Subject: Portable energy meter for 32 A sockets

We rent out and service power equipment for campsites, markets and building sites. Our customers want to bill a catering wagon, a dryer or a car charger for what it uses. We need a portable three-phase kWh meter in a short lead: a plug at one end, a coupler at the other, the meter in a box between them. It hangs from the supply socket and is read there. We expect to sell 10,000 a year, at a works cost of no more than 85 euros.

It runs at 3 x 230/400 V, 50 Hz, 32 A continuously, behind a 32 A breaker with up to 6 kA of fault current. Both ends follow IEC 60309-2, 32 A, 3P+N+PE, 6 h: phase and neutral pins 6 mm, earth 8 mm, all 45 mm long on a 30.3 mm circle, in a shroud 63.4 mm outside. At our outlet, earth must connect at least 3 mm before the other poles. We count energy to within 1%, and the total must survive a power cut.

It lives outdoors, at -20 to +40 °C, and must be splash-proof to IP44, also with nothing plugged in. People will tug at it: a load must not unplug itself, and each cable must stand a pull of 100 N at both its ends. We buy H07RN-F 5G6 cable from several mills, and it measures 17.5 to 22.2 mm over the sheath.

To fit our hire crates, the box must stay within 280 x 100 x 95 mm, cable entries included. The whole lead should be no longer than 2 m and weigh no more than 2.6 kg.

The display must be readable without opening anything. When a meter fails or its calibration runs out, our workshop must be able to exchange the measuring unit whole, sealed as calibrated, with a screwdriver and without cutting a wire.

# The design

**A meter between two cables**

The duty is 32 A on three phases, about 22 kW, for hours. With 6 mm² cores that is 32 / 6 = 5.3 A/mm², so I want every other section in the current path larger than the core. The breaker upstream protects the lead, so I add no switch or fuse in the power path. It does not protect the meter's voltage leads, only 0.2 mm² each: the power board needs a fuse or fusible resistor fit for 6 kA at each phase's input, which the model does not show yet.

The first choice is how the measuring unit sits in the box. Boards and terminals screwed straight into the box would save a housing, but then the workshop could not exchange a sealed, calibrated unit. I make the meter a closed unit on a 35 mm top-hat rail: four modules, 72 mm wide and 90 mm long. The height adds up as 10 mm under the rail, 7.5 for the rail, 60 for the meter, 1.5 of air and 3 of cover: 82 mm, against 95 allowed.

The terminals could face the sides or the ends. Facing the sides, the 90 mm meter and two 3 mm walls take 96 of the 100 mm allowed, and 4 mm is no room for cores. So they face the cable entries, and the box is 86 mm wide and 180 long. That leaves about 34 mm between each gland's inner end and the meter for the cores to bend.

For the box I weigh cast aluminium against polycarbonate. The surface is about 0.075 m². At 3 mm, aluminium weighs 0.61 kg and PC 0.27 kg; the difference would take my 2.3 kg estimate to 2.64 kg, over the limit. A 2 mm casting would pass with 18 mm cable, at 2.44 kg, but not with the thickest, and it still needs an earth bond and a separate sealed window. A clear, flame-rated PC cover is window and lid in one piece. A light grey film under its top hides the wiring from the front.

**Measuring and connecting 32 A**

Shunts are cheap, but three of them at three phase potentials need isolation between their circuits. I use bought ring current transformers, 2500:1, which give 32 / 2500 = 12.8 mA. Each pole is a straight tinned copper bar, 6.5 x 3 mm, and the three phase bars pass through the transformers' 8 mm bores. The transformers are 16.5 mm across, so the poles stand 17 mm apart. At the 1 mm hole for the voltage lead a bar has 16.5 mm² left, or 1.9 A/mm².

At each bar end a folded steel frame with an M4 screw lifts the ferrule against the bar. The clamping force closes in metal, so creeping plastic cannot loosen it. Neighbouring frames are 6.1 mm apart, with a plastic wall between them. The case covers the screw heads but leaves 6.5 mm shafts for a screwdriver; the live heads lie about 10 mm down. With its four screws in the open, the case could be opened and shut again unnoticed, so a sticker that tears when lifted, 16 x 9 mm, is stuck across the well of one of them.

The protective conductor bypasses the meter. A 12 x 6 mm brass bar under the rail joins the two earth lugs and bonds the rail. At its M5 holes it still has 7 x 6 = 42 mm².

About 3 W arise in the box. At 5 W/m²K over 0.075 m² that is a rise of 8 K, which alone needs no vents. But full sun, 1000 W/m² on the front, can add 15 W. The temperature inside at +40 °C in the sun has to be worked out before release; if it is too high for display or boards, the box needs a sunshade.

**Connectors that meet other people's plugs**

The standard fixes the mating faces; what lies behind them is mine. With the cost aim in mind, plug and coupler share one design each of contact carrier, cable seal, collet and cable nut. Each of those tools makes 20,000 pieces a year.

The contacts are turned brass. Their tails are all 11 mm across, with a 4.5 mm bore for the ferrule and two M4 set screws. In the coupler the earth sleeve starts 3 mm behind the mouth and the others 9 mm, so earth leads by about 6 mm. The sleeves are slit into four fingers, and a spring ring closes them on the pin.

The grips screw to the fronts, and a radial screw locks each one. An ordinary thread of 2 mm pitch would need five turns over its 10 mm. Worse, 0.1 mm of error at the shoulder would turn the plug grip 18 degrees, or 9 mm round its 58 mm thread, and the lock screw would miss its hole. With twelve starts the lead is 24 mm. The grip shuts in 150 degrees, and the same 0.1 mm moves the hole only 0.8 mm. The slot, after draft, leaves the screw 1.2 mm each way.

**Rain and tugs**

The tub's tongue, 1.2 mm high, presses into a silicone gasket 2.4 mm high in a 3 mm groove. When the rims meet, 1.8 mm is left for it: 25% squeeze, however hard the screws are tightened. The four cover screws stand outside this line, so their holes cannot leak into the box.

The coupler has a sprung lid. Shut, it presses foam 0.8 mm onto a narrow bead on the collar. With a plug in, its catch drops behind the plug's lug. The catch, like the lug on my own plug, is raked 10 degrees, so that a pull between them draws the lid in and does not lift it.

I design the cable entries for 100 N. At the box, bought M32 glands with strain relief pull on their locknuts; 100 N over about 300 mm² of nut face is 0.3 MPa on the wall. At the connectors, a nut closes collet fingers, whose claws grip the sheath while a rubber sleeve seals on it.

I set 350 mm of cable on the supply side, so that the box hangs near the socket, and 700 mm on the load side. With 700 mm on both sides the lead would come to 2.01 m.

**Making 10,000 a year**

This volume pays for steel moulds. The tub, cover, meter housing, connector shells and small plastic parts are injection moulded, with draft, cored bosses and fairly even walls. The gland holes need side cores in the tub's mould; the connector threads need split jaws and unscrewing cores. The gasket and cable seals are compression moulded. Rail, bars and clamp frames are stamped; the frames are of soft DC01, so that they fold at a 1.6 mm radius, and are zinc-plated afterwards. The earth bar is sawn from stock. Films and lid foam are cut on steel-rule dies.

I buy glands, transformers, display, switches, pin headers, brass inserts, screws, seal stickers, hinge pin and its spacer tube.

Assembly starts with the meter: hook and spring into the base, then the bars with transformers and frames, power board, main board, case and label and, once it is calibrated, the seal sticker. The tub gets its inserts, earth bar, rail and glands, and the meter clips on. Contacts and carriers go into the fronts. Nuts, collets, seals and grips are slid onto the cables before the cores are connected, and in the box the earth lugs go on first. The cover closes it.

**Against the brief**

- Box size: met, 254 x 86 x 82 mm over the glands, against 280 x 100 x 95.
- Length: met, about 1.66 m with the lid shut, against 2 m.
- Mass: not shown for every cable. I estimate 2.3 kg with 18 mm cable, of which 0.75 kg is wire. At 22.2 mm, 1.2 m of cable adds about 0.2 kg: 2.5 kg against 2.6, before larger glands. To be weighed with the thickest cable; if it is over, the load cable must be shorter.
- Mating sizes: met as dimensioned, with 6 and 8 mm pins, 45 mm long on a 30.3 mm circle, in a 63.4 mm shroud; gauges to confirm.
- Earth first at the outlet: met, about 6 mm against 3.
- Cable 17.5 to 22.2 mm: missed. The connectors take the whole range, but the box glands stop at 21 mm, so thicker batches must be kept out for now. Before release the box needs glands that clamp 17.5 to 22.2 mm, probably M40. Their locknuts, about 46 mm across flats and 53 mm over corners, do not fit yet: the screw towers leave just under 46 mm, and the glands' axis stands only 25 mm above the floor. The towers, that height and the cores' lengths have to be worked out anew, within the 280 mm.
- Pull of 100 N, and a load that stays plugged in: to be tested.
- IP44 and -20 to +40 °C: to be tested.
- 32 A continuous duty and 6 kA faults: to be tested once the power board has its fuses or fusible resistors; its mains side needs a type test.
- Accuracy of 1% and a total that survives a power cut: to be tested after calibration.
- Readable when closed: met, through the clear cover.
- Exchange of the meter whole, without cutting a wire: met. Four cover screws, eight terminals and one sprung hook free it.
- Calibration seal: met. The case cannot come off until the sticker over one of its screws is torn, and exchanging the meter leaves it whole.
- 85 euros: not costed; parts and assembly have to be priced before release. The shared connector parts, the one-piece clear cover and the stamped bars serve it.

Two more weak points remain. Nothing in the coupler quenches an arc, so the load must be switched off before unplugging. Some people will pull the plug on a running load all the same, so before release the sleeves' tips and the chambers round them must be developed until the coupler passes the breaking-capacity test of IEC 60309-1; arc-proof tips may add cost. And the meter has two keys that this product does not use; they serve it only on an open rail, and could be dropped to save cost, once the main board is laid out without their switches. None of these changes is in the model yet: it still has the M32 glands, the present sleeve tips and chambers, and the two keys.

design.py (build123d, millimetres) builds the pieces and their assembly, and ends with product, the parts list, where each made piece names the folder of its shop programs. Its other words: bodies: what moves as one, the first standing still; joins: how the copies of a body hold; joints: a tree, each at 0 in the pose drawn; stops: copies that meet at the end of a range; followers: pushed along until they touch; springs: their two ends; order: each copy with the way it comes from, and how far; show: about six seconds of the product at work; stands: false if it is held, hung or bolted down; yearly: how many are made in a year; spec: the ratings, loads, sizes and flows of such a product; turn: leaves its place by turning; tools: tool points with their payload; harnesses: wires and cables with their ends, holds and runs, cut to length. Part 1 of 2:

FILE: design.py
"""Portable three-phase energy meter, 32 A: a rail meter in a sealed box, between a CEE plug and a CEE coupler."""
from math import cos, radians, sin, tan

from build123d import *


DRAFT, BOX_DRAFT = 0.5, 1
PLAY = 0.2  # a side, between moulded pieces
CABLE_D = 18  # H07RN-F 5G6; the connectors' entries take that cable's whole range, 17.5 to 22.2
SUPPLY_CABLE, LOAD_CABLE = 350, 700
VOLTAGE_LEAD, SENSOR_LEAD = 30, 45  # free lengths
GRIP_CORES, BOX_CORES = (66, 61, 61, 61, 61), (44, 47, 38, 38, 47)  # PE, L1, L2, L3, N; earth has most slack
GRIP_SHEATH, BOX_SHEATH = 15, 5  # how far the sheath reaches in
TAPPING_D, TAPPING_L, TAPPING_HEAD, TAPPING_HOLE, PILOT_D, PILOT_DEPTH = 2.9, 9.5, 5.5, 3.2, 2.4, 10.2  # screws for plastic

# Box: x across, y along, z up from the tub's underside
BOX_W, BOX_L, BOX_H, CORNER_R, EDGE_R = 86, 180, 82, 10.5, 3
BOX_WALL, RIM_W, RIM_H, BOX_SPLIT, ROOM_R = 3, 4.6, 5, 60, 1.5
WELL_D, WELL_R, TOWER_D, WELL_FLOOR = 12.5, 5.5, 18, 4.5
TOWER_CORE, TOWER_CORE_R, CORNER_WALL = 13.5, 4.5, 2
GROOVE_W, GROOVE_H, GASKET_W, GASKET_H, TONGUE_W, TONGUE_H = 2, 3, 1.6, 2.4, 1.2, 1.2  # 40 Shore A, squeezed 25%
NIB_D, NIB_PITCH = 2.3, 20  # nibs hold the gasket in its groove
INSERT_D, INSERT_L, BOSS_D = 5, 8, 9
GLAND_D, GLAND_HOLE, GLAND_AF, GLAND_Z, LOCKNUT_T = 32, 32.3, 36, 28, 4  # IEC 62444, M32 x 1.5
WASHER_D, WASHER_T, WASHER_SQUEEZE = 38, 1, 0.2
TRAP_T, TRAP_L, TRAP_TOP = 3, 6, 40  # ribs beside each locknut
GLAND_THREAD, GLAND_FLANGE, CAP_FROM, DOME_FROM, GLAND_H, CAP_D, DOME_D = 10, 5, 11, 29, 38, 40.5, 35
MASK_T, MASK_INSET, MASK_WINDOW = 0.5, 5.5, 69
RAIL_W, RAIL_H, RAIL_T, TROUGH_W, RAIL_R = 35, 7.5, 1, 27, 0.8  # IEC 60715 top-hat rail
RAIL_L, RAIL_Z, RAIL_HOLE, RAIL_PITCH, BOND_HOLE = 73, 10, 3.8, 25, 5.3
RAIL_SCREW_L, RAIL_PILOT = 8, 2.9
LINK_X, LINK_W, LINK_L, LINK_T, EARTH_Y, LUG_T, WAVE_T = 30, 12, 122, 6, 53, 1, 0.5  # earth link
CRADLE_PITCH, END_STOP_PITCH, END_STOP_W, BOX_RIB = 86, 55, 3, 1.8
BLANK_R = 1.5  # corners of the stamped bars

# Meter, four modules to DIN 43880: z up from the rail's lips
METER_W, NOSE_L = 72, 45
METER_L, METER_WALL, RIB_T = 90, 1.6, 1.2
BACK, METER_SPLIT, DECK, SHOULDER, FACE = -5, 15.5, 33, 44, 60
RECESS_W, LIP_SLOT, HOOK_SLOT, HOOK_REACH, TOOTH_W, TOOTH_X, LEAD_IN = 35.3, 1.2, 1.1, 1.5, 10, 25.5, 2  # IEC 60715 foot
HOOK_W, HOOK_T, HOOK_TAIL, HOOK_TRAVEL, GUIDE_W, GUIDE_T, GUIDE_L, GUIDE_Y = 12, 4.6, -51, 3.5, 2, 2.9, 9, -24.5
HOOK_SPRING_D, HOOK_SPRING_WIRE, HOOK_SPRING_L, SPRING_SEAT_Y, STOP_Y = 3, 0.4, 12, -32, -39.5
POLE_PITCH, BAR_W, BAR_T, BAR_L, BULKHEAD_Y, TAP_Y, TAP_HOLE = 17, 6.5, 3, 86.4, 32.4, 27, 1
FRAME_T, FRAME_L, FRAME_H, FRAME_R, FRAME_Y, FLAP_GAP, FLAP_END = 2, 9, 11, 1.6, 38.2, 0.7, 3.1
FERRULE_D, WIRE_STOP_Y, MOUTH_D = 4, 30.4, 7.4  # DIN 46228-4 ferrule, 6 mm2 x 12
DRIVER_D, SHAFT_TOP, CLAMP_SCREW_L, CONTACT_SCREW_L = 6.5, 41, 12, 8
CT_D, CT_BORE, CT_L, CT_Y = 16.5, 8, 16, 14
POST_D, CASE_SCREW_Y, BOARD_SCREW_Y, KEEPER_X, KEEPER_L = 6, 27.4, -2, 22, 4
BOARD_T, BOARD_W, POWER_L, MAIN_L, POWER_Z, MAIN_Z = 1.6, 66, 45, 40, 28, 49.6
ROW_X, ROW_PINS, ROW_PITCH, ROW_PIN_D, SOCKET_H, PIN_HOLE = 31, 6, 2.54, 0.64, 8.5, 1
TAP_PAD_Y, SENSOR_PLUGS = 20.3, (-25.5, -9, -0.5)
WINDOW_W, WINDOW_L, WINDOW_X = 40, 16, -2
LCD_W, LCD_L, LCD_T, LCD_PINS, LCD_ROWS = 44, 21, 2.8, 4, 20
KEY_X, KEY_PITCH, KEY_W, KEY_L, KEY_FIELD_W = 27, 8, 6, 5.5, 9
KEY_PROUD, KEY_SLACK, SWITCH_TRAVEL, SWITCH_BODY, SWITCH_H = 1, 0.4, 0.25, 1.8, 2.5  # the slack takes up the boards' tolerance
LAMP_AT, LAMP_D = (-16, -14), 3
LABEL_W, LABEL_L, LABEL_T = 71, 44.5, 0.25
STICKER_W, STICKER_L, STICKER_T = 16, 9, 0.1  # calibration seal, across the well of one case screw

# Plug and coupler, IEC 60309-2, 32 A, 3P+N+PE, 6 h: z from the mouth toward the cable, earth and key toward +x
SHROUD_D, SHROUD_BORE, SHROUD_L, PIN_CIRCLE, PIN_L, PIN_D, EARTH_D = 63.4, 55.6, 46, 30.3, 45, 6, 8
NOSE_W, NOSE_H, NOSE_FROM, NOSE_TO = 6, 6.5, 2, 12  # the plug's key
FLANGE_D, FLANGE_T, TAB_R, TAB_W = 74, 3, 43, 8
COLLAR_D, COLLAR_BORE, COLLAR_L, CORE_D, KEYWAY_W, RIDGE_W, RIDGE_R = 70, 65.2, 65, 53.8, 7.6, 12, 41.3
SHELL_WALL = 2.5
PLUG_THREAD, COUPLER_THREAD, NECK_THREAD, THREAD_L, THREAD_PITCH = 58, 64, 38, 10, 2
SHELL_STARTS = 12  # lead 24: a grip shuts in 150 degrees, and 0.1 at its shoulder is only 1.5 degrees
LOCK_BOSS, LOCK_DIP, LOCK_AT, LOCK_SLOT = 7, 3.5, 4, 5.5  # the lock screw passes right through a slot in the male thread's wall
PLUG_GRIP_D, PLUG_CONE, COUPLER_GRIP_D, COUPLER_CONE, CONE_L, CONE_END_D = 64, 105, 67, 113, 48, 45
WAIST, SWELL_L = 2.5, 9  # each barrel narrows, and swells again where its cone begins
LUG_H, LUG_L, LUG_W = 11.5, 13, 4
RAKE, RAKE_L = 10, 7  # lug and catch meet on raked faces, so that a pull draws the lid in
NUT_D, NUT_TOP_D, CROWN_D, NUT_L, NUT_BAND, CROWN_H, NUT_RIBS, NUT_GAP = 45, 41, 30, 31, 7, 3, 10, 1.5
NECK_L, COLLET_D, COLLET_L, COLLET_CONE, FINGERS, FINGER_T, ENTRY_D = 14, 29, 30.5, 3, 8, 1.7, 23
SEAL_BORE, SEAL_T, SEAL_L, SEAL_LAND = 17, 1.3, 24, 6
LEDGE, SEAL_FLANGE, FOOT_D, FOOT_T = 1.6, 2, 31, 4  # the collet's foot squeezes the seal's flange down to the ledge
FOOT_KEYS, FOOT_KEY_W = 4, 3  # keep collet and cable from turning
PLUG_SEAT, COUPLER_SEAT, CARRIER_D, CARRIER_T, KEYED_D, KEYED_H = 57, 64, 50, 3, 46, 2
TAIL_D, TAIL_L, WIRE_BORE, WIRE_X, WIRE_DEPTH, TAIL_SCREWS, CHAMFER = 11, 20, 4.5, -0.8, 14, (4, 10), 0.5
SLEEVE_D, SLEEVE_FROM, EARTH_FROM, SLEEVE_NECK, SLIT_W, SLIT_L = 9, 9, 3, 32, 0.8, 30
RING_T, EARTH_RING_T, RING_W, RING_AT, RING_ARC, RING_GROOVE_W, RING_GROOVE = 0.4, 0.5, 4.8, 6, 330, 5, 0.2
LID_D, LID_H, PLATE_SIDE = 76.5, 10, 23
LID_T = 3.5  # against creep while a plug holds it open
LID_GASKET_T, LID_GASKET_BORE, LID_GAP = 3, 61, 2.2  # closed-cell EPDM foam, 20 kPa at this squeeze
BEAD_W, BEAD_H = 0.6, 1  # only this bead on the collar's rim presses into the foam
HINGE_X, HINGE_Z, HINGE_PIN_D, HINGE_PIN_L, EAR_R, HEEL = -52, 15.5, 4, 50, 5.5, (11, -6.5)
BRACKET_Y, BRACKET_T, BRACKET_ROOT, EYE_R, EAR_T, WEB_T = 18.6, 5, (25, 10), 3.6, 3.5, 2.2
HOOD_END, HOOD_R, STOP_R, LID_OPEN = 91, 4.5, 7.2, 120  # the ends of the lid's hoods meet the brackets' noses
HINGE_HOLE, KNURL_D, KNURL_L = 4.2, 4.4, 3
CATCH_R, CATCH_T, CATCH_W, CATCH_H, GUSSET_L = 21.5, 2.4, 10, 5, 8  # its face stands 0.6 behind the lug of a seated plug
COIL_WIRE, COIL_R, COIL_PITCH, COIL_TURNS, LEG_L, LID_LEG, BODY_LEG = 1.6, 4.6, 1.62, 17.75, 19.5, 59, -31
ARBOR_D, ARBOR_L = 7, 30  # centres the coil on the hinge pin

CORNERS = [(sx * (BOX_W / 2 - CORNER_R), sy * (BOX_L / 2 - CORNER_R)) for sx in (-1, 1) for sy in (-1, 1)]
END_WALL = BOX_L / 2 - RIM_W + BOX_WALL - (BOX_SPLIT - GLAND_Z) * tan(radians(BOX_DRAFT))
POLES = [POLE_PITCH * (k - 1.5) for k in range(4)]  # L1, L2, L3, N
BAR_Z = METER_SPLIT - BAR_T
WIRE_Z = BAR_Z - FERRULE_D / 2
FRAME_W = BAR_W + 2 * PLAY
BOARD_POSTS = [(-POLE_PITCH, BOARD_SCREW_Y), (POLE_PITCH, BOARD_SCREW_Y)]
CASE_POSTS = [(sx * POLE_PITCH, sy * CASE_SCREW_Y) for sx in (-1, 1) for sy in (-1, 1)]
KEYS = [(KEY_X, KEY_PITCH / 2), (KEY_X, -KEY_PITCH / 2)]
KEY_TRAVEL = KEY_SLACK + SWITCH_TRAVEL
MAIN_TOP, CEILING = MAIN_Z + BOARD_T, FACE - METER_WALL
PLUG_SEAM = SHROUD_L + FLANGE_T
LID_TOP = -LID_GAP - LID_T
COLLAR_SPLIT = HINGE_Z - STOP_R * sin(radians(HOOD_END + LID_OPEN))
LEG_SEAT = COIL_R + COIL_WIRE / 2
HINGE = Plane((HINGE_X, 0, HINGE_Z), x_dir=(1, 0, 0), z_dir=(0, 1, 0))  # x toward the axis, y toward the mouth
CONTACTS = [Rot(0, 0, 72 * k) * Pos(PIN_CIRCLE / 2, 0) for k in range(5)]  # earth first
PLUG_LOCK, COUPLER_LOCK = (Pos(0, d / 2 + TAPPING_L - LOCK_DIP, z) * Rot(-90, 0, 0)
                           for d, z in ((PLUG_THREAD, PLUG_SEAM + LOCK_AT), (COUPLER_THREAD, COLLAR_L - LOCK_AT)))
UP = (Align.CENTER, Align.CENTER, Align.MIN)
CUT = Mode.SUBTRACT


# ---- Features

def lean(height, draft=DRAFT):
    """What a drafted feature loses across, over its height."""
    return 2 * abs(height) * tan(radians(draft))


def block(width, length, wide_z, narrow_z, x=0, y=0, radius=0, draft=DRAFT):
    """A drafted block, sized at its wide end."""
    with BuildPart() as feature:
        with BuildSketch(Plane.XY.offset(wide_z)), Locations((x, y)):
            RectangleRounded(width, length, radius) if radius else Rectangle(width, length)
        extrude(amount=narrow_z - wide_z)
        sides = feature.faces().filter_by(Plane.XY, reverse=True)
    return feature.solid().draft(sides, Plane((0, 0, wide_z), z_dir=(0, 0, narrow_z - wide_z)), draft)


def peg(d, from_z, to_z, draft=DRAFT):
    """A round boss or core pin of diameter d at from_z; it narrows toward to_z, or widens with a negative draft."""
    return turned((0, from_z), (d, from_z), (d - lean(to_z - from_z, draft), to_z), (0, to_z))


def turned(*outline):
    """An outline of (diameter, z) revolved about z."""
    with BuildPart() as feature:
        with BuildSketch(Plane.XZ):
            Polygon(*[(d / 2, z) for d, z in outline], align=None)
        revolve(axis=Axis.Z)
    return feature.part


def prism(plane, width, *outline):
    """An outline extruded to both sides of its plane."""
    with BuildPart() as feature:
        with BuildSketch(plane):
            Polygon(*outline, align=None)
        extrude(amount=width / 2, both=True)
    return feature.part


def folded(plane, width, thickness, radius, *middle):
    """A strip bent along its middle line."""
    with BuildPart() as feature:
        with BuildSketch(plane):
            with BuildLine():
                FilletPolyline(*middle, radius=radius + thickness / 2)
            trace(line_width=thickness)
        extrude(amount=width / 2, both=True)
    return feature.part


def slant(angle, along, aside):
    """A point along a ray from the origin, and to the left of it."""
    a = radians(angle)
    return along * cos(a) - aside * sin(a), along * sin(a) + aside * cos(a)


# ---- Box

def seal_line(inset):
    """The box's outline, set in, and led inside the four screws."""
    tower = TOWER_D / 2 - RIM_W + inset
    with BuildSketch() as outline:
        Rectangle(BOX_W - 2 * inset, BOX_L - 2 * inset)
        with GridLocations(BOX_W, BOX_L, 2, 2):
            RectangleRounded(2 * (CORNER_R + tower), 2 * (CORNER_R + tower), tower, mode=CUT)
        corners = [v for axis in (Axis.X, Axis.Y) for side in (0, -1) for v in outline.vertices().group_by(axis)[side]]
        fillet(corners, ROOM_R + RIM_W - inset)
    return outline.sketch


def seal_band(width):
    return seal_line((RIM_W - width) / 2) - seal_line((RIM_W + width) / 2)


def box_room(floor_z):
    """The inside of tub or cover, from the joint to its floor."""
    with BuildPart() as room:
        extrude(Pos(0, 0, BOX_SPLIT) * seal_line(RIM_W), floor_z - BOX_SPLIT)
        draft(room.faces().filter_by(Plane.XY, reverse=True), Plane((0, 0, BOX_SPLIT), z_dir=(0, 0, floor_z - BOX_SPLIT)), BOX_DRAFT)
    return room.part


def box_half(outer_z, way):
    """What tub and cover share: a drafted shell with a wider rim."""
    step = RIM_W - BOX_WALL
    with BuildPart() as half:
        add(block(BOX_W - 2 * step, BOX_L - 2 * step, BOX_SPLIT, outer_z, radius=CORNER_R - step, draft=BOX_DRAFT))
        fillet(half.edges().group_by(Axis.Z)[-1 if way > 0 else 0], EDGE_R)
        add(block(BOX_W, BOX_L, BOX_SPLIT, BOX_SPLIT + way * RIM_H, radius=CORNER_R, draft=BOX_DRAFT))
        add(box_room(outer_z - way * BOX_WALL), mode=CUT)
    return half.part


def tower_cores(top):
    # Hollow the tub's four towers from behind, and leave a wall round its corners
    inset = RIM_W - BOX_WALL + lean(BOX_SPLIT, BOX_DRAFT) / 2 + CORNER_WALL
    with BuildPart() as cores:
        with Locations(*CORNERS):
            add(block(TOWER_CORE, TOWER_CORE, 0, top, radius=TOWER_CORE_R))
        add(block(BOX_W - 2 * inset, BOX_L - 2 * inset, 0, top, radius=CORNER_R - inset), mode=Mode.INTERSECT)
    return cores.part


def make_tub():
    well_top, boss_end = BOX_SPLIT - BOX_WALL, BOX_SPLIT - INSERT_L - 1
    with BuildPart() as tub:
        add(box_half(0, -1))
        extrude(Pos(0, 0, BOX_SPLIT) * seal_band(TONGUE_W), TONGUE_H)
        add(tower_cores(well_top), mode=CUT)
        with Locations(*CORNERS):
            add(peg(BOSS_D, well_top, boss_end))
            add(peg(INSERT_D, BOX_SPLIT, boss_end, 0), mode=CUT)
        with GridLocations(RAIL_PITCH, 0, 2, 1):  # blind bosses, with ribs under the rail's whole back
            add(peg(BOSS_D, BOX_WALL, RAIL_Z))
            add(block(BOX_RIB, TROUGH_W, BOX_WALL, RAIL_Z))
            add(peg(RAIL_PILOT, RAIL_Z, RAIL_Z + RAIL_T - RAIL_SCREW_L - 0.7, 0), mode=CUT)
        with GridLocations(0, CRADLE_PITCH, 1, 2):  # cradles for the earth link
            add(block(LINK_W + 6, BOX_RIB, BOX_WALL, RAIL_Z, LINK_X))
            add(block(LINK_W + 2 * PLAY, 4, RAIL_Z, RAIL_Z - LINK_T, LINK_X), mode=CUT)
        with GridLocations(METER_W + END_STOP_W + 2 * PLAY, END_STOP_PITCH, 2, 2):  # end stops for the meter
            add(block(END_STOP_W, BOX_RIB, BOX_WALL, GLAND_Z))
        with GridLocations(GLAND_AF + TRAP_T, 2 * (END_WALL - BOX_WALL + 1) - TRAP_L, 2, 2):  # hold the locknuts by their flats
            add(block(TRAP_T, TRAP_L, BOX_WALL, TRAP_TOP))
        with Locations(Plane.XZ * Pos(0, GLAND_Z)):
            Cylinder(GLAND_HOLE / 2, BOX_L, mode=CUT)
    return tub.part


def make_cover():
    with BuildPart() as cover:
        add(box_half(BOX_H, 1))
        extrude(Pos(0, 0, BOX_SPLIT) * seal_band(GROOVE_W), GROOVE_H, mode=CUT)
        with Locations(*CORNERS):
            add(block(WELL_D, WELL_D, BOX_H, BOX_SPLIT + WELL_FLOOR, radius=WELL_R), mode=CUT)
            add(peg(4.5, BOX_SPLIT, BOX_H, 0), mode=CUT)
    return cover.part


def make_cover_gasket():
    with BuildPart() as gasket:
        with BuildSketch():
            add(seal_band(GASKET_W))
            with Locations(*GridLocations(BOX_W - RIM_W, NIB_PITCH, 2, 7), *GridLocations(NIB_PITCH, BOX_L - RIM_W, 3, 2)):
                Circle(NIB_D / 2)
        extrude(amount=GASKET_H)
    return gasket.part


def make_mask():
    with BuildPart() as mask:
        with BuildSketch():
            add(seal_line(MASK_INSET))
            RectangleRounded(MASK_WINDOW, LABEL_L, 0.5, mode=CUT)
        extrude(amount=MASK_T)
    return mask.part


def make_rail():
    wall, lip = (TROUGH_W - RAIL_T) / 2, RAIL_H - RAIL_T / 2
    with BuildPart() as rail:
        add(folded(Plane.YZ, RAIL_L, RAIL_T, RAIL_R, (-RAIL_W / 2, lip), (-wall, lip), (-wall, RAIL_T / 2),
                   (wall, RAIL_T / 2), (wall, lip), (RAIL_W / 2, lip)))
        with BuildSketch():
            with GridLocations(RAIL_PITCH, 0, 2, 1):  # plain rail: round holes locate it, and the screws' heads bear all round
                Circle(RAIL_HOLE / 2)
            with Locations((LINK_X, 0)):
                Circle(BOND_HOLE / 2)
        extrude(amount=RAIL_T, mode=CUT)
    return rail.part


def make_earth_link():
    with BuildPart() as link:
        with BuildSketch():
            Rectangle(LINK_W, LINK_L)
            with GridLocations(0, EARTH_Y, 1, 3):  # M5: two ring lugs to DIN 46234, and the rail's bond
                Circle(5 / 2, mode=CUT)
        extrude(amount=LINK_T)
    return link.part


# ---- Meter

def terminal_walls(root_z, bulkhead_y):
    """Bulkheads and partitions that shut each terminal into a pocket, from a floor or ceiling to the joint."""
    thick, end = RIB_T + lean(METER_SPLIT - root_z), (METER_L - METER_WALL) / 2
    with BuildPart() as walls:
        add(block(METER_W - METER_WALL, thick, root_z, METER_SPLIT, y=bulkhead_y))
        with GridLocations(POLE_PITCH, 0, 3, 1):
            add(block(thick, end - bulkhead_y, root_z, METER_SPLIT, y=(end + bulkhead_y) / 2))
        mirror(about=Plane.XZ)
    return walls.part


def foot_windows():
    """Openings in the base's floor over its two rail teeth and the two lips that guide the hook."""
    tooth_l = RECESS_W / 2 - RAIL_W / 2 + HOOK_REACH
    with BuildPart() as windows:
        with Locations((TOOTH_X, (RECESS_W - tooth_l) / 2 - PLAY, -LIP_SLOT)):
            Box(TOOTH_W + 4 * PLAY, tooth_l + 2 * PLAY, LIP_SLOT + METER_WALL, align=UP)
        with Locations(((HOOK_W + GUIDE_W) / 2, GUIDE_Y, -GUIDE_T - PLAY)):
            Box(GUIDE_W + 2 * PLAY, GUIDE_L + 4 * PLAY, GUIDE_T + PLAY + METER_WALL, align=UP)
        mirror(about=Plane.YZ)
    return windows.part


def make_meter_base():
    room_w, room_l = METER_W - 2 * METER_WALL, METER_L - 2 * METER_WALL
    channel_w, tip, root = HOOK_W + 2 * (GUIDE_W + PLAY), RAIL_W / 2 - HOOK_REACH, RECESS_W / 2 + PLAY
    foot_l, foot_y = (METER_L - RECESS_W) / 2 - 2 * METER_WALL, (METER_L + RECESS_W) / 4
    with BuildPart() as base:
        add(block(METER_W, METER_L, METER_SPLIT, BACK, radius=2))
        add(block(room_w, room_l, METER_SPLIT, METER_WALL, radius=0.8), mode=CUT)
        # Foot: rail recess, hook channel and cored pads
        add(block(METER_L, RECESS_W + lean(BACK), BACK, 0), mode=CUT)
        add(block(METER_L, 2 * LEAD_IN, BACK, -METER_WALL, y=-RECESS_W / 2), mode=CUT)
        add(block(channel_w, METER_L, BACK, 0, y=-METER_L / 2), mode=CUT)
        add(block(room_w, foot_l, BACK, 0, y=foot_y, radius=0.8), mode=CUT)
        with GridLocations((METER_W + channel_w) / 2, 0, 2, 1):
            add(block((METER_W - channel_w) / 2 - 2 * METER_WALL, foot_l - LEAD_IN, BACK, 0, y=-foot_y - LEAD_IN / 2, radius=0.8), mode=CUT)
        with GridLocations(2 * TOOTH_X, 0, 2, 1):
            add(prism(Plane.YZ, TOOTH_W, (root, -LIP_SLOT), (tip, -LIP_SLOT), (tip, -LIP_SLOT - 1), (root, BACK + 0.5)))
        with Locations((0, GUIDE_Y, BACK)), GridLocations(channel_w - GUIDE_W, 0, 2, 1):
            Box(GUIDE_W, GUIDE_L, -BACK - GUIDE_T - PLAY, align=UP)
        add(foot_windows(), mode=CUT)
        with Locations((0, SPRING_SEAT_Y, 0)):
            Box(HOOK_SPRING_D, 2, HOOK_SPRING_D, align=(Align.CENTER, Align.MAX, Align.MAX))
        # Terminal pockets, seats of the bars, saddles of the transformers
        add(terminal_walls(METER_WALL, WIRE_STOP_Y))
        with Locations((0, CT_Y)), GridLocations(0, CT_L - 4, 1, 2):
            add(block(METER_W - METER_WALL, METER_WALL, METER_WALL, WIRE_Z))
        with Locations(*[(x, 0, BAR_Z) for x in POLES]):
            Box(FRAME_W, 2 * FRAME_Y, BAR_T, align=UP, mode=CUT)
        with Locations(*[Plane.XZ * Pos(x, BAR_Z + BAR_T / 2, -CT_Y) for x in POLES[:3]]):
            Cylinder(CT_D / 2 + 0.1, CT_L, mode=CUT)
        with Locations(*[Plane.XZ * Pos(x, WIRE_Z, side * METER_L / 2) for x in POLES for side in (-1, 1)]):
            Cylinder(MOUTH_D / 2, 3 * METER_WALL, mode=CUT)
        # Posts, cored from behind, and the blind boss of the hook's stop screw
        with Locations(*BOARD_POSTS, *CASE_POSTS):
            add(peg(POST_D, POWER_Z, METER_WALL, -DRAFT))
            add(peg(PILOT_D, POWER_Z, POWER_Z - PILOT_DEPTH + 1), mode=CUT)
            add(peg(POST_D - 2.6, 0, METER_SPLIT + 1.5), mode=CUT)
        with Locations((0, STOP_Y)):
            add(peg(2 * TAPPING_D, METER_WALL, PILOT_DEPTH + METER_WALL))
            add(peg(PILOT_D, 0, PILOT_DEPTH), mode=CUT)
        with GridLocations(room_w - METER_WALL, NOSE_L + 5, 2, 2):  # ribs that locate the case
            add(block(METER_WALL, RIB_T + PLAY, METER_WALL, METER_SPLIT + 3))
            add(block(2 * METER_WALL, 2 * RIB_T, METER_WALL, METER_SPLIT))
    return base.part


def case_form(inset):
    """The stepped form of the case, outside or, set in by the wall, inside."""
    steps = [(METER_L, METER_SPLIT), (METER_L, DECK - inset)]
    for y, low, high in ((BULKHEAD_Y + METER_WALL / 2, DECK, SHOULDER), (NOSE_L / 2, SHOULDER, FACE)):
        steps += [(y - inset, low - inset), (y - inset - lean(high - low) / 2, high - inset)]
    with BuildPart() as form:
        add(block(METER_W - 2 * inset, METER_L - 2 * inset, METER_SPLIT, FACE, radius=0.8 if inset else 2))
        add(prism(Plane.YZ, METER_L, *steps, *[(-y, z) for y, z in reversed(steps)]), mode=Mode.INTERSECT)
    return form.part


def make_meter_case():
    with BuildPart() as case:
        add(case_form(0))
        with GridLocations(POLE_PITCH, 2 * FRAME_Y, 4, 2):  # the live screws lie 10 down these shafts
            add(peg(DRIVER_D + 2 * METER_WALL, DECK, SHAFT_TOP))
        with GridLocations(POLE_PITCH, 2 * (BULKHEAD_Y + METER_WALL), 4, 2):
            add(block(DRIVER_D - 1, 2 * METER_WALL, DECK, SHAFT_TOP))
        add(case_form(METER_WALL), mode=CUT)
        add(terminal_walls(DECK - METER_WALL, BULKHEAD_Y))
        with GridLocations(2 * KEEPER_X, NOSE_L - METER_WALL - KEEPER_L, 2, 2):  # ribs hold the main board down on its pin rows
            add(block(RIB_T + PLAY, KEEPER_L, CEILING, MAIN_TOP))
        with GridLocations(2 * POLE_PITCH, 2 * CASE_SCREW_Y + 1, 2, 2):
            add(block(TAPPING_HEAD + 3.3, TAPPING_HEAD + 4.3, SHOULDER - METER_WALL, POWER_Z, radius=2))
        with Locations(*CASE_POSTS):
            add(peg(TAPPING_HEAD + 0.7, SHOULDER, POWER_Z + METER_WALL), mode=CUT)
            add(peg(TAPPING_HOLE, POWER_Z, SHOULDER, 0), mode=CUT)
        with GridLocations(POLE_PITCH, 2 * FRAME_Y, 4, 2):
            add(peg(DRIVER_D, DECK - METER_WALL, SHAFT_TOP, -DRAFT), mode=CUT)
        with BuildSketch(Plane.XY.offset(CEILING)):
            add(face_openings())
            with Locations(*KEYS):
                RectangleRounded(KEY_W + 2 * PLAY, KEY_L + 2 * PLAY, 1)
        extrude(amount=METER_WALL, mode=CUT)
    return case.part


def face_openings():
    with BuildSketch() as openings:
        with Locations((WINDOW_X, 0)):
            RectangleRounded(WINDOW_W, WINDOW_L, 0.5)
        with Locations(LAMP_AT):
            Circle(LAMP_D / 2)
    return openings.sketch


def make_face_label():
    with BuildPart() as label:
        with BuildSketch():
            RectangleRounded(LABEL_W, LABEL_L, 0.5)
            add(face_openings(), mode=CUT)
            with Locations((KEY_X, 0)):
                RectangleRounded(KEY_FIELD_W, WINDOW_L, 0.5, mode=CUT)
        extrude(amount=LABEL_T)
    return label.part


def make_key():
    with BuildPart() as key:
        add(block(KEY_W, KEY_L, CEILING, FACE + KEY_PROUD, radius=0.8))
        fillet(key.edges().group_by(Axis.Z)[-1], 0.4)
        add(block(KEY_W + 2, KEY_L + 2, CEILING - 1, CEILING, radius=1))
        add(peg(2, CEILING - 1, MAIN_TOP + SWITCH_H + KEY_SLACK))
    return key.part


def make_rail_hook():
    tip, root, groove_w = HOOK_REACH - RAIL_W / 2, -RAIL_W / 2, HOOK_SPRING_D + 2 * PLAY
    with BuildPart() as hook:
        add(prism(Plane.YZ, HOOK_W, (HOOK_TAIL, -0.1), (root, -0.1), (root, -HOOK_SLOT), (tip, -HOOK_SLOT),
                  (tip, -HOOK_SLOT - 0.6), (root, -HOOK_T), (HOOK_TAIL, -HOOK_T)))
        add(block(HOOK_W, -2 * HOOK_TAIL, 0, -HOOK_T, radius=2), mode=Mode.INTERSECT)
        with Locations((0, GUIDE_Y + 1, -GUIDE_T)):
            Box(HOOK_W + 2 * GUIDE_W, GUIDE_L + 2, GUIDE_T - 0.1, align=UP)
        add(block(groove_w, 2 * HOOK_SPRING_L + 1, 0, -HOOK_SPRING_D - PLAY, y=SPRING_SEAT_Y - 0.5), mode=CUT)
        add(block(7, 2.4, 0, -HOOK_T, y=HOOK_TAIL + 3.2, radius=0.5), mode=CUT)  # eye for a screwdriver
        add(block(TAPPING_HEAD + 2 * PLAY, TAPPING_HEAD + HOOK_TRAVEL, 0, -HOOK_T, y=STOP_Y + HOOK_TRAVEL / 2, radius=2.9), mode=CUT)
    return hook.part


def make_hook_spring():
    with BuildPart() as spring:
        Cylinder(HOOK_SPRING_D / 2, HOOK_SPRING_L, align=UP)
        Hole(HOOK_SPRING_D / 2 - HOOK_SPRING_WIRE)
    return spring.part


def make_current_bar():
    with BuildPart() as bar:
        with BuildSketch():
            RectangleRounded(BAR_W, BAR_L, BLANK_R)
            with Locations((0, TAP_Y)):
                Circle(TAP_HOLE / 2, mode=CUT)
        extrude(amount=BAR_T)
    return bar.part


def make_clamp_frame():
    """A loop of strip whose ends overlap on top; the M4 thread runs through both. z = 0 is the floor that lifts the wire."""
    side, floor, under = (FRAME_W + FRAME_T) / 2, -FRAME_T / 2, FRAME_H + FRAME_T / 2
    over = under + FRAME_T + FLAP_GAP
    with BuildPart() as frame:
        add(folded(Plane.XZ, FRAME_L, FRAME_T, FRAME_R, (side, over), (-side, over), (-side, floor),
                   (side, floor), (side, under), (-FLAP_END, under)))
        add(peg(4, FRAME_H - 1, over + FRAME_T, 0), mode=CUT)
    return frame.part


def board_outline(length):
    with BuildSketch() as outline:
        Rectangle(BOARD_W, length)
        with GridLocations(2 * ROW_X, ROW_PITCH, 2, ROW_PINS):
            Circle(PIN_HOLE / 2, mode=CUT)
    return outline.sketch


def make_power_board():
    with BuildPart() as board:
        with BuildSketch():
            add(board_outline(POWER_L))
            with Locations(*BOARD_POSTS):
                Circle(TAPPING_HOLE / 2, mode=CUT)
        extrude(amount=BOARD_T)
    return board.part


def make_main_board():
    with BuildPart() as board:
        with BuildSketch():
            add(board_outline(MAIN_L))
            with Locations((WINDOW_X, 0)), GridLocations(ROW_PITCH, LCD_ROWS, LCD_PINS, 2):
                Circle(PIN_HOLE / 2, mode=CUT)
        extrude(amount=BOARD_T)
    return board.part


# ---- Plug and coupler

def star(root_z, seat, reach):
    """Five walls between the contacts, on a hub; their tips key the carrier, which is screwed to the hub."""
    top = seat + KEYED_H
    with BuildPart() as walls:
        with PolarLocations(reach / 2, 5, 36):
            add(block(reach, RIB_T + lean(top - root_z), root_z, top))
        add(peg(8, top, root_z, -DRAFT))
        add(peg(KEYED_D, seat, top, 0), mode=CUT)
        add(peg(PILOT_D, seat, max(root_z, seat - PILOT_DEPTH)), mode=CUT)
    return walls.part


def lock_boss():
    return peg(LOCK_BOSS, 0, LOCK_DIP + 1 - TAPPING_L, -DRAFT)


def lock_hole():
    return peg(PILOT_D, 0, LOCK_DIP - TAPPING_L - 1)


def lock_slot():
    return block(LOCK_SLOT, TAPPING_HOLE + 0.4, 0, -TAPPING_L - 0.6, radius=0.5)


def key_pocket():
    # Cores the plug's key from the mouth's side
    return block(NOSE_H / 2, NOSE_W / 3, 0, NOSE_TO - 2, (SHROUD_D + NOSE_H) / 2 - 1, radius=0.5)


def make_plug_front():
    mouth, end, bore = SHROUD_BORE + lean(SHROUD_L), PLUG_SEAM + THREAD_L, PLUG_THREAD - 6
    with BuildPart() as front:
        add(turned((0, SHROUD_L), (SHROUD_BORE, SHROUD_L), (mouth, 0), (SHROUD_D, 0), (SHROUD_D, SHROUD_L),
                   (FLANGE_D, SHROUD_L + PLAY), (FLANGE_D, PLUG_SEAM - PLAY), (PLUG_GRIP_D, PLUG_SEAM), (PLUG_THREAD, PLUG_SEAM),
                   (PLUG_THREAD, end), (bore + lean(THREAD_L), end), (bore, PLUG_SEAM), (0, PLUG_SEAM)))
        rims = front.edges().filter_by(GeomType.CIRCLE)
        fillet(rims.group_by(Axis.Z)[0] + rims.group_by(SortBy.RADIUS)[-1], 1)
        add(block(NOSE_TO - NOSE_FROM, NOSE_W, SHROUD_D / 2 - 1, SHROUD_D / 2 + NOSE_H, -(NOSE_FROM + NOSE_TO) / 2, radius=1), rotation=(0, 90, 0))
        add(block(LOCK_SLOT + 3, 4, PLUG_SEAM, PLUG_SEAT - 0.5, y=bore / 2 - 0.5, radius=1))  # shields the lock screw from the pins
        add([key_pocket(), PLUG_LOCK * lock_slot()], mode=CUT)
        add(block(FLANGE_T - 0.5, TAB_W, FLANGE_D / 2 - 2, TAB_R, -SHROUD_L - FLANGE_T / 2, radius=0.8), rotation=(0, 90, 0))
        add(star(PLUG_SEAM, PLUG_SEAT, bore / 2 + 1))
        for place, pin in zip(CONTACTS, [EARTH_D] + 4 * [PIN_D]):
            add(place * peg(pin + PLAY, SHROUD_L, PLUG_SEAM, 0), mode=CUT)
    return front.part


def bracket():
    """One of the two hinge brackets; its nose stops the open lid."""
    nose = [slant(HOOD_END + LID_OPEN, r, 0) for r in (HOOD_R - 0.25, STOP_R)]
    with BuildPart() as feature:
        with BuildSketch(HINGE):
            Polygon((0, EYE_R - 1.2), (-EYE_R, 0), *nose, (-5, -6.2), HEEL, (BRACKET_ROOT[0], HEEL[1]), BRACKET_ROOT, align=None)
            Circle(EYE_R)
            Circle(HINGE_HOLE / 2, mode=CUT)
        extrude(amount=BRACKET_T, both=True)
        add(block(2 * COLLAR_D, BRACKET_T, COLLAR_SPLIT, 0) + block(2 * COLLAR_D, BRACKET_T, COLLAR_SPLIT, COLLAR_L), mode=Mode.INTERSECT)
    return feature.part


def spring_seat():
    # A shelf between the brackets, from the collar's parting line on, for the spring's fixed leg
    along = (HINGE_Z - COLLAR_SPLIT - slant(BODY_LEG, 0, LEG_SEAT)[1]) / sin(radians(BODY_LEG))
    toe, heel, root = slant(BODY_LEG, along, LEG_SEAT), slant(BODY_LEG, LEG_L + 0.5, LEG_SEAT), BRACKET_ROOT[0]
    return prism(HINGE, 2 * BRACKET_Y, toe, heel, (root, heel[1]), (root, toe[1] + PLAY), (toe[0], toe[1] + RIB_T))


def catch_pocket():
    # Room for the shut lid's catch, in the insert's edge beside the earth sleeve
    return block(GUSSET_L, CATCH_W + 1.2, 0, CATCH_H - LID_GAP + 0.5, CATCH_R + GUSSET_L / 2, radius=0.5)


def make_coupler_front():
    floor, face = SHROUD_L + SHELL_WALL, EARTH_FROM - SHELL_WALL
    core_top, hollow = CORE_D - lean(SHROUD_L), CORE_D - 2 * SHELL_WALL
    keyway_r = SHROUD_D / 2 + NOSE_H + 0.5 + lean(SHROUD_L) / 2
    with BuildPart() as front:
        for end in (BEAD_H, COLLAR_L):  # collar, and the ridge over the keyway
            add(peg(COLLAR_D, COLLAR_SPLIT, end))
            add(block(RIDGE_R, RIDGE_W, COLLAR_SPLIT, end, RIDGE_R / 2, radius=2))
        add(peg(COLLAR_BORE + 2 * BEAD_W, 0, BEAD_H, -15))
        add(block(8 + 2 * BEAD_W, KEYWAY_W + 2 * BEAD_W, 0, BEAD_H, keyway_r - 4, draft=-15))
        with GridLocations(0, 2 * BRACKET_Y, 1, 2):
            add(bracket())
        add(spring_seat())
        add(COUPLER_LOCK * lock_boss())
        add(COUPLER_LOCK * lock_hole(), mode=CUT)
        add(turned((0, 0), (COLLAR_BORE, 0), (COLLAR_BORE - lean(SHROUD_L), SHROUD_L), (CORE_D, SHROUD_L),
                   (core_top, face + 1), (core_top - 2, face), (0, face)), mode=CUT)
        add(block(8, KEYWAY_W, 0, SHROUD_L, keyway_r - 4), mode=CUT)
        add(block(4, NOSE_W, SHROUD_L, COLLAR_L - SHELL_WALL, keyway_r - 2.6), mode=CUT)
        # Behind: the thread, and five chambers with a guide for each sleeve
        add(turned((0, EARTH_FROM), (hollow - lean(SHROUD_L), EARTH_FROM), (hollow, floor), (COUPLER_THREAD, floor),
                   (COUPLER_THREAD, COLLAR_L), (0, COLLAR_L)), mode=CUT)
        add(star(EARTH_FROM, COUPLER_SEAT, hollow / 2 + 1))
        add(block(5, CATCH_W + 4, EARTH_FROM, EARTH_FROM + 2, hollow / 2 - 2))  # floor of the catch's pocket
        add(peg(5.4, face, COUPLER_SEAT - PILOT_DEPTH - 2), mode=CUT)
        for place, (pin, sleeve, tip) in zip(CONTACTS, [(EARTH_D, TAIL_D, EARTH_FROM)] + 4 * [(PIN_D, SLEEVE_D, SLEEVE_FROM)]):
            with Locations(place):
                add(peg(sleeve + 3.4, EARTH_FROM, tip + 3))
                add(peg(sleeve + 2 * PLAY, tip, tip + 3, -DRAFT), mode=CUT)
                add(peg(pin + 1, tip, face, -DRAFT), mode=CUT)
        add(catch_pocket(), mode=CUT)
    return front.part


def ear_outline():
    with BuildSketch(HINGE) as outline:
        rim, top = -HINGE_X - LID_D / 2, HINGE_Z - LID_TOP
        Polygon(slant(-97, EAR_R, 0), HEEL, (rim + 3, top - LID_H), (rim + 13, top - LID_H), (rim + 13, top),
                (rim + 1, top), slant(131, EAR_R, 0), align=None)
        Circle(EAR_R)
    return outline.sketch


def hinge_pockets():
    """The rooms between the lid's ears: before and behind the web on which the spring's leg lies, and under the hood over each bracket."""
    back, top = HINGE_Z + 8, HINGE_Z + LID_GAP
    width, slot = 2 * BRACKET_Y - BRACKET_T - 2 * PLAY, BRACKET_T + 2 * PLAY + lean(back - LID_TOP)
    toe, far = (slant(LID_LEG, along, -LEG_SEAT) for along in (LEG_SEAT + 2 * PLAY, 30))
    heel, root = (slant(LID_LEG, along, -LEG_SEAT - WEB_T) for along in (LEG_SEAT + 2 * PLAY, 23))
    disc = peg(LID_D, LID_TOP + LID_H, LID_TOP, 0)
    before = prism(HINGE, HINGE_PIN_L, toe, far, (-8, far[1]), (-8, -8), (toe[0], -8)) & block(2 * LID_D, width, LID_TOP, back)
    behind = prism(HINGE, width + 2 * PLAY, (toe[0], -8), (25, -8), (25, root[1]), root, heel, toe) - disc
    under = prism(HINGE, HINGE_PIN_L, (-8, -8), (25, -8), (25, top), (16, top), slant(54, HOOD_R, 0),
                  slant(HOOD_END, HOOD_R, 0), slant(HOOD_END, 9, 0), (-8, 9)) - disc
    return [before, behind, *(under & block(2 * LID_D, slot, back, LID_TOP, y=y) for y in (-BRACKET_Y, BRACKET_Y))]


def make_lid():
    edge, tip = LID_TOP + LID_H, CATCH_H - LID_GAP
    catch = [(CATCH_R, -LID_GAP), (CATCH_R + CATCH_H * tan(radians(RAKE)), tip), (CATCH_R + CATCH_T - PLAY, tip)]
    with BuildPart() as lid:
        extrude(ear_outline(), HINGE_PIN_L, both=True)
        add(block(2 * LID_D, 2 * (BRACKET_Y + EAR_T + 2 * PLAY) + BRACKET_T, HINGE_Z + 8, LID_TOP), mode=Mode.INTERSECT)
        add(hinge_pockets(), mode=CUT)
        disc = peg(LID_D, edge, LID_TOP, 3)
        add(disc.fillet(2, disc.edges().group_by(Axis.Z)[0]))
        add(block(RIDGE_R + 1, RIDGE_W + 6, edge, LID_TOP, (RIDGE_R + 1) / 2, radius=2))  # tongue over the keyway
        add(peg(LID_D - 4, edge, -LID_GAP, 3), mode=CUT)
        add(block(LID_D, RIDGE_W + 1.4, edge, -LID_GAP, LID_D / 2), mode=CUT)
        add(prism(Plane.XZ, CATCH_W, *catch, (CATCH_R + CATCH_T, -LID_GAP)) & block(LID_D, CATCH_W, -LID_GAP, edge))
        with GridLocations(0, CATCH_W / 3, 1, 3):  # gussets behind the catch
            add(prism(Plane.XZ, CATCH_W, *catch, (CATCH_R + GUSSET_L, -LID_GAP)) & block(LID_D, RIB_T, -LID_GAP, edge))
        with Locations(HINGE):
            Cylinder(HINGE_HOLE / 2, HINGE_PIN_L, mode=CUT)
        with Locations((0, 0, LID_TOP)):  # field for the rating plate
            Box(PLATE_SIDE, PLATE_SIDE, 0.8, rotation=(0, 0, 45), mode=CUT)
    return lid.part


def make_lid_gasket():
    with BuildPart() as gasket:
        with BuildSketch():
            Circle(COLLAR_D / 2 + 0.5)
            Rectangle(RIDGE_R, RIDGE_W, align=(Align.MIN, Align.CENTER))
            Circle(LID_GASKET_BORE / 2, mode=CUT)
        extrude(amount=LID_GASKET_T)
    return gasket.part


def make_lid_spring():
    """About z; the first leg lies along -y."""
    height = COIL_PITCH * COIL_TURNS
    with BuildPart() as spring:
        with Locations((0, 0, height / 2)):  # the close-wound coils as one ring
            Cylinder(LEG_SEAT + 0.02, height + COIL_PITCH)
        Hole(COIL_R - COIL_PITCH / 2)
        with Locations(Plane.XZ * Pos(COIL_R, 0), Plane.YZ * Pos(-COIL_R, height)):
            Cylinder(COIL_WIRE / 2, LEG_L, align=UP)
    return spring.part


def grip_shell(outer, seam, cone, bore, *joint):
    """Barrel, cone and threaded neck; joint is the outline of the threaded end, from the bore round to the seam."""
    end, neck_bore = cone + CONE_L, COLLET_D + 2 * PLAY
    with BuildPart() as shell:
        add(turned((outer, seam), (outer - WAIST, cone - SWELL_L), (outer, cone), (CONE_END_D, end), (NECK_THREAD, end), (NECK_THREAD, end + NECK_L),
                   (FOOT_D + 1.4, end + NECK_L), (FOOT_D + 2 * PLAY, end + LEDGE), (neck_bore, end + LEDGE), (neck_bore, end),
                   (ENTRY_D, end), (ENTRY_D, end - SHELL_WALL),
                   (CONE_END_D - 2 * SHELL_WALL, end - SHELL_WALL), (bore - lean(cone - joint[0][1]), cone), *joint))
        with PolarLocations(neck_bore / 2 + 1, FOOT_KEYS, 180 / FOOT_KEYS):
            add(block(2, FOOT_KEY_W, end + LEDGE, end + LEDGE + FOOT_T + 1))
    return shell.part


def make_plug_grip():
    bore, depth = PLUG_THREAD - THREAD_PITCH, PLUG_SEAM + THREAD_L + 1
    root, tip, back = WAIST - PLUG_GRIP_D / 2, -PLUG_GRIP_D / 2 - LUG_H, PLUG_CONE - RAKE_L * tan(radians(RAKE))
    with BuildPart() as grip:
        add(prism(Plane.XZ, LUG_W, (root, back - LUG_L), (tip, PLUG_CONE - 2), (tip, PLUG_CONE), (tip + RAKE_L, back), (root, back)))
        add(grip_shell(PLUG_GRIP_D, PLUG_SEAM, PLUG_CONE, bore, (bore, depth), (PLUG_THREAD, depth), (PLUG_THREAD, PLUG_SEAM)))
        add(PLUG_LOCK * lock_boss())
        add(PLUG_LOCK * lock_hole(), mode=CUT)
    return grip.part


def make_coupler_grip():
    bore, start = COUPLER_THREAD - 2 * SHELL_WALL, COLLAR_L - THREAD_L
    with BuildPart() as grip:
        add(grip_shell(COUPLER_GRIP_D, COLLAR_L, COUPLER_CONE, bore, (bore, start), (COUPLER_THREAD, start), (COUPLER_THREAD, COLLAR_L)))
        add(COUPLER_LOCK * lock_slot(), mode=CUT)
    return grip.part


def make_cable_nut():
    """z = 0 at the grip's shoulder, as for collet and seal. Its cone of 45 degrees closes the collet."""
    band, top = NUT_GAP + NUT_BAND, NUT_GAP + NUT_L
    core, cone = NECK_THREAD - THREAD_PITCH, lambda d: COLLET_L - COLLET_CONE + (COLLET_D - d) / 2
    with BuildPart() as nut:
        add(turned((NECK_THREAD, NUT_GAP), (NUT_D, NUT_GAP), (NUT_TOP_D, top - CROWN_H - 1), (NUT_TOP_D - 2, top - CROWN_H),
                   (CROWN_D + 2, top - CROWN_H), (CROWN_D - 2, top), (ENTRY_D + 1, top), (ENTRY_D, cone(ENTRY_D)),
                   (core - 1, cone(core - 1)), (core, NECK_L + 2), (NECK_THREAD, NECK_L + 2)))
        with PolarLocations(NUT_D / 2 + 2.5, NUT_RIBS):  # flutes between the ribs
            add(peg(8, band, top, -5), mode=CUT)
    return nut.part


def collet_bore():
    """Its closed foot takes the seal on the thickest cable; the fingers narrow on the seal, and end in claws that grip the sheath."""
    foot, waist = COLLET_D - 2 * FINGER_T, CABLE_D + 2 * SEAL_T
    return turned((0, 0), (foot, 0), (foot - PLAY, COLLET_L - SEAL_L), (waist + 0.5, SEAL_L + 1), (CABLE_D, COLLET_L - 1.5), (CABLE_D, COLLET_L), (0, COLLET_L))


def make_collet():
    # As moulded; the fingers spring 2 outward over the thickest cable, and the nut closes the claws to 15
    with BuildPart() as collet:
        add(peg(FOOT_D, LEDGE, LEDGE + FOOT_T))
        with PolarLocations(FOOT_D / 2, FOOT_KEYS, 180 / FOOT_KEYS):
            add(block(4, FOOT_KEY_W + 2 * PLAY, LEDGE + FOOT_T, LEDGE), mode=CUT)
        add(peg(COLLET_D, LEDGE, COLLET_L, 2))
        add(peg(COLLET_D - 2 * COLLET_CONE, COLLET_L, 0, -45), mode=Mode.INTERSECT)
        add(collet_bore(), mode=CUT)
        with PolarLocations(ENTRY_D / 2, FINGERS, 180 / FINGERS):
            add(block(10, 2, COLLET_L, COLLET_L - SEAL_L), mode=CUT)
    return collet.part


def make_cable_seal():
    """As moulded: a thin funnel whose end stretches over the sheath."""
    mouth, land, end = ENTRY_D - 0.5, SEAL_L - SEAL_LAND, SEAL_BORE + 2 * SEAL_T
    with BuildPart() as seal:
        add(turned((mouth, 0), (COLLET_D, 0), (COLLET_D, SEAL_FLANGE), (mouth + 2 * SEAL_T, SEAL_FLANGE), (end, land),
                   (end, SEAL_L), (SEAL_BORE, SEAL_L), (SEAL_BORE, land), (mouth, SEAL_FLANGE)))
    return seal.part


def tail_room():
    """The bore of one of the carrier's tubes, with a lead-in that gathers the tail."""
    mouth = TAIL_D + PLAY + lean(TAIL_L)
    return turned((0, 0), (mouth + 3, 0), (mouth, LEAD_IN), (TAIL_D + PLAY, TAIL_L + 0.1), (0, TAIL_L + 0.1))


def make_carrier():
    top = TAIL_L + METER_WALL
    with BuildPart() as carrier:
        Cylinder(CARRIER_D / 2, CARRIER_T, align=UP)
        Hole(TAPPING_HOLE / 2)
        with PolarLocations(KEYED_D / 2 - PLAY, 5, 36):
            Box(5, RIB_T + 2 * PLAY, CARRIER_T, align=(Align.MIN, Align.CENTER, Align.MIN), mode=CUT)
        with Locations(*CONTACTS):  # a tube over each tail, with a lip behind it and a slot for its screws, which keep it from turning
            add(peg(TAIL_D + 4, CARRIER_T, top))
            add(tail_room(), mode=CUT)
            add(Pos(WIRE_X, 0) * peg(MOUTH_D, TAIL_L, top, -15), mode=CUT)
            add(block(8, 4.8, top, CARRIER_T, 5), mode=CUT)
    return carrier.part


def drilled(d, from_z, to_z):
    """A drilled hole with its point."""
    point = d / 2 / tan(radians(59)) * (1 if to_z > from_z else -1)
    return turned((0, from_z), (d, from_z), (d, to_z), (0, to_z + point))


def contact(end, *nose):
    """A contact's nose, with the tail that all share: a bore for the ferrule, off centre to leave 4 of wall for two M4 threads."""
    with BuildPart() as feature:
        add(turned(*nose, (TAIL_D, end - CHAMFER), (TAIL_D - 2 * CHAMFER, end), (0, end)))
        add(Pos(WIRE_X, 0) * drilled(WIRE_BORE, end, end - WIRE_DEPTH), mode=CUT)
        with Locations(*[Plane.YZ * Pos(0, end - back) for back in TAIL_SCREWS]):
            Cylinder(4 / 2, TAIL_D, align=UP, mode=CUT)
    return feature.part


def make_pin(d=PIN_D):
    tip = SHROUD_L - PIN_L
    with BuildPart() as pin:
        add(contact(PLUG_SEAT + TAIL_L, (0, tip), (d, tip), (d, PLUG_SEAM), (TAIL_D, PLUG_SEAM)))
        fillet(pin.edges().group_by(Axis.Z)[0], d / 4)
    return pin.part


def make_earth_pin():
    return make_pin(EARTH_D)

def make_sleeve(bore=PIN_D, outer=SLEEVE_D, tip=SLEEVE_FROM):
    """Reamed to the pin's size; the ring closes its four long fingers on a worn pin too."""
    neck = [(outer, tip + SLEEVE_NECK), (TAIL_D, tip + SLEEVE_NECK + 1)] if outer < TAIL_D else []
    low, high = tip + RING_AT - RING_GROOVE_W / 2, tip + RING_AT + RING_GROOVE_W / 2
    with BuildPart() as sleeve:
        add(contact(COUPLER_SEAT + TAIL_L, (0, tip), (outer - 2 * CHAMFER, tip), (outer, tip + CHAMFER), *neck))
        add(drilled(bore, tip, SHROUD_L), mode=CUT)
        add(turned((0, tip), (bore + 2 * CHAMFER, tip), (0, tip + bore / 2 + CHAMFER)), mode=CUT)
        add(turned((outer - 2 * RING_GROOVE, low), (outer, low), (outer, high), (outer - 2 * RING_GROOVE, high)), mode=CUT)
        with Locations(Pos(0, 0, tip), Pos(0, 0, tip) * Rot(0, 0, 90)):
            Box(TAIL_D + 1, SLIT_W, SLIT_L, align=UP, mode=CUT)
    return sleeve.part


def make_earth_sleeve():
    return make_sleeve(EARTH_D, TAIL_D, EARTH_FROM)


def make_sleeve_ring(outer=SLEEVE_D, strip=RING_T):
    with BuildPart() as ring:
        with BuildSketch(Plane.XZ), Locations((outer / 2 - RING_GROOVE + strip / 2, 0)):
            Rectangle(strip, RING_W)
        revolve(axis=Axis.Z, revolution_arc=RING_ARC)
    return ring.part


def make_earth_ring():
    return make_sleeve_ring(TAIL_D, EARTH_RING_T)


# ---- Bought parts

def make_screw(d, length, head, height):
    with BuildPart() as screw:
        add(turned((0, -length), (0.75 * d, -length), (d, 0.5 - length), (d, 0), (head, 0), (head, height), (0, height)))
        fillet(screw.edges().group_by(Axis.Z)[-1], height / 2)
        with Locations(Rot(0, 0, 0), Rot(0, 0, 90)):
            add(prism(Plane.XZ, d / 4, (-d / 2, height), (0, height / 4), (d / 2, height)), mode=CUT)
    return screw.part


def make_set_screw(d, length):
    with BuildPart() as screw:
        add(turned((0, -length), (0.75 * d, -length), (d, 0.5 - length), (d, 0), (0, 0)))
        with BuildSketch():
            RegularPolygon(d / 4, 6, major_radius=False)
        extrude(amount=-0.6 * d, mode=CUT)
    return screw.part


def make_tube(outer, bore, length):
    with BuildPart() as tube:
        Cylinder(outer / 2, length, align=UP)
        Hole(bore / 2)
    return tube.part


def make_gland():
    # Body, fingers, seal and domed nut as one solid, tightened on the cable
    with BuildPart() as gland:
        add(turned((25, -GLAND_THREAD), (GLAND_D, -GLAND_THREAD), (GLAND_D, 0), (CAP_D, 0), (CAP_D, GLAND_FLANGE), (GLAND_D, GLAND_FLANGE),
                   (GLAND_D, CAP_FROM), (DOME_D, CAP_FROM), (CAP_D, CAP_FROM + 1.5), (CAP_D, DOME_FROM - 2), (DOME_D, DOME_FROM),
                   (DOME_D, GLAND_H), (CABLE_D, GLAND_H), (CABLE_D, CAP_FROM + 10), (25, CAP_FROM + 10)))
        fillet(gland.edges().group_by(Axis.Z)[-1].sort_by(SortBy.LENGTH)[-1], 7)
        with BuildSketch():
            RegularPolygon(GLAND_AF / 2, 6, major_radius=False)
        extrude(amount=GLAND_H, both=True, mode=Mode.INTERSECT)
    return gland.part


def make_locknut():
    with BuildPart() as nut:
        with BuildSketch():
            RegularPolygon(GLAND_AF / 2, 6, major_radius=False, rotation=30)
            Circle(GLAND_D / 2, mode=CUT)
        extrude(amount=LOCKNUT_T)
    return nut.part
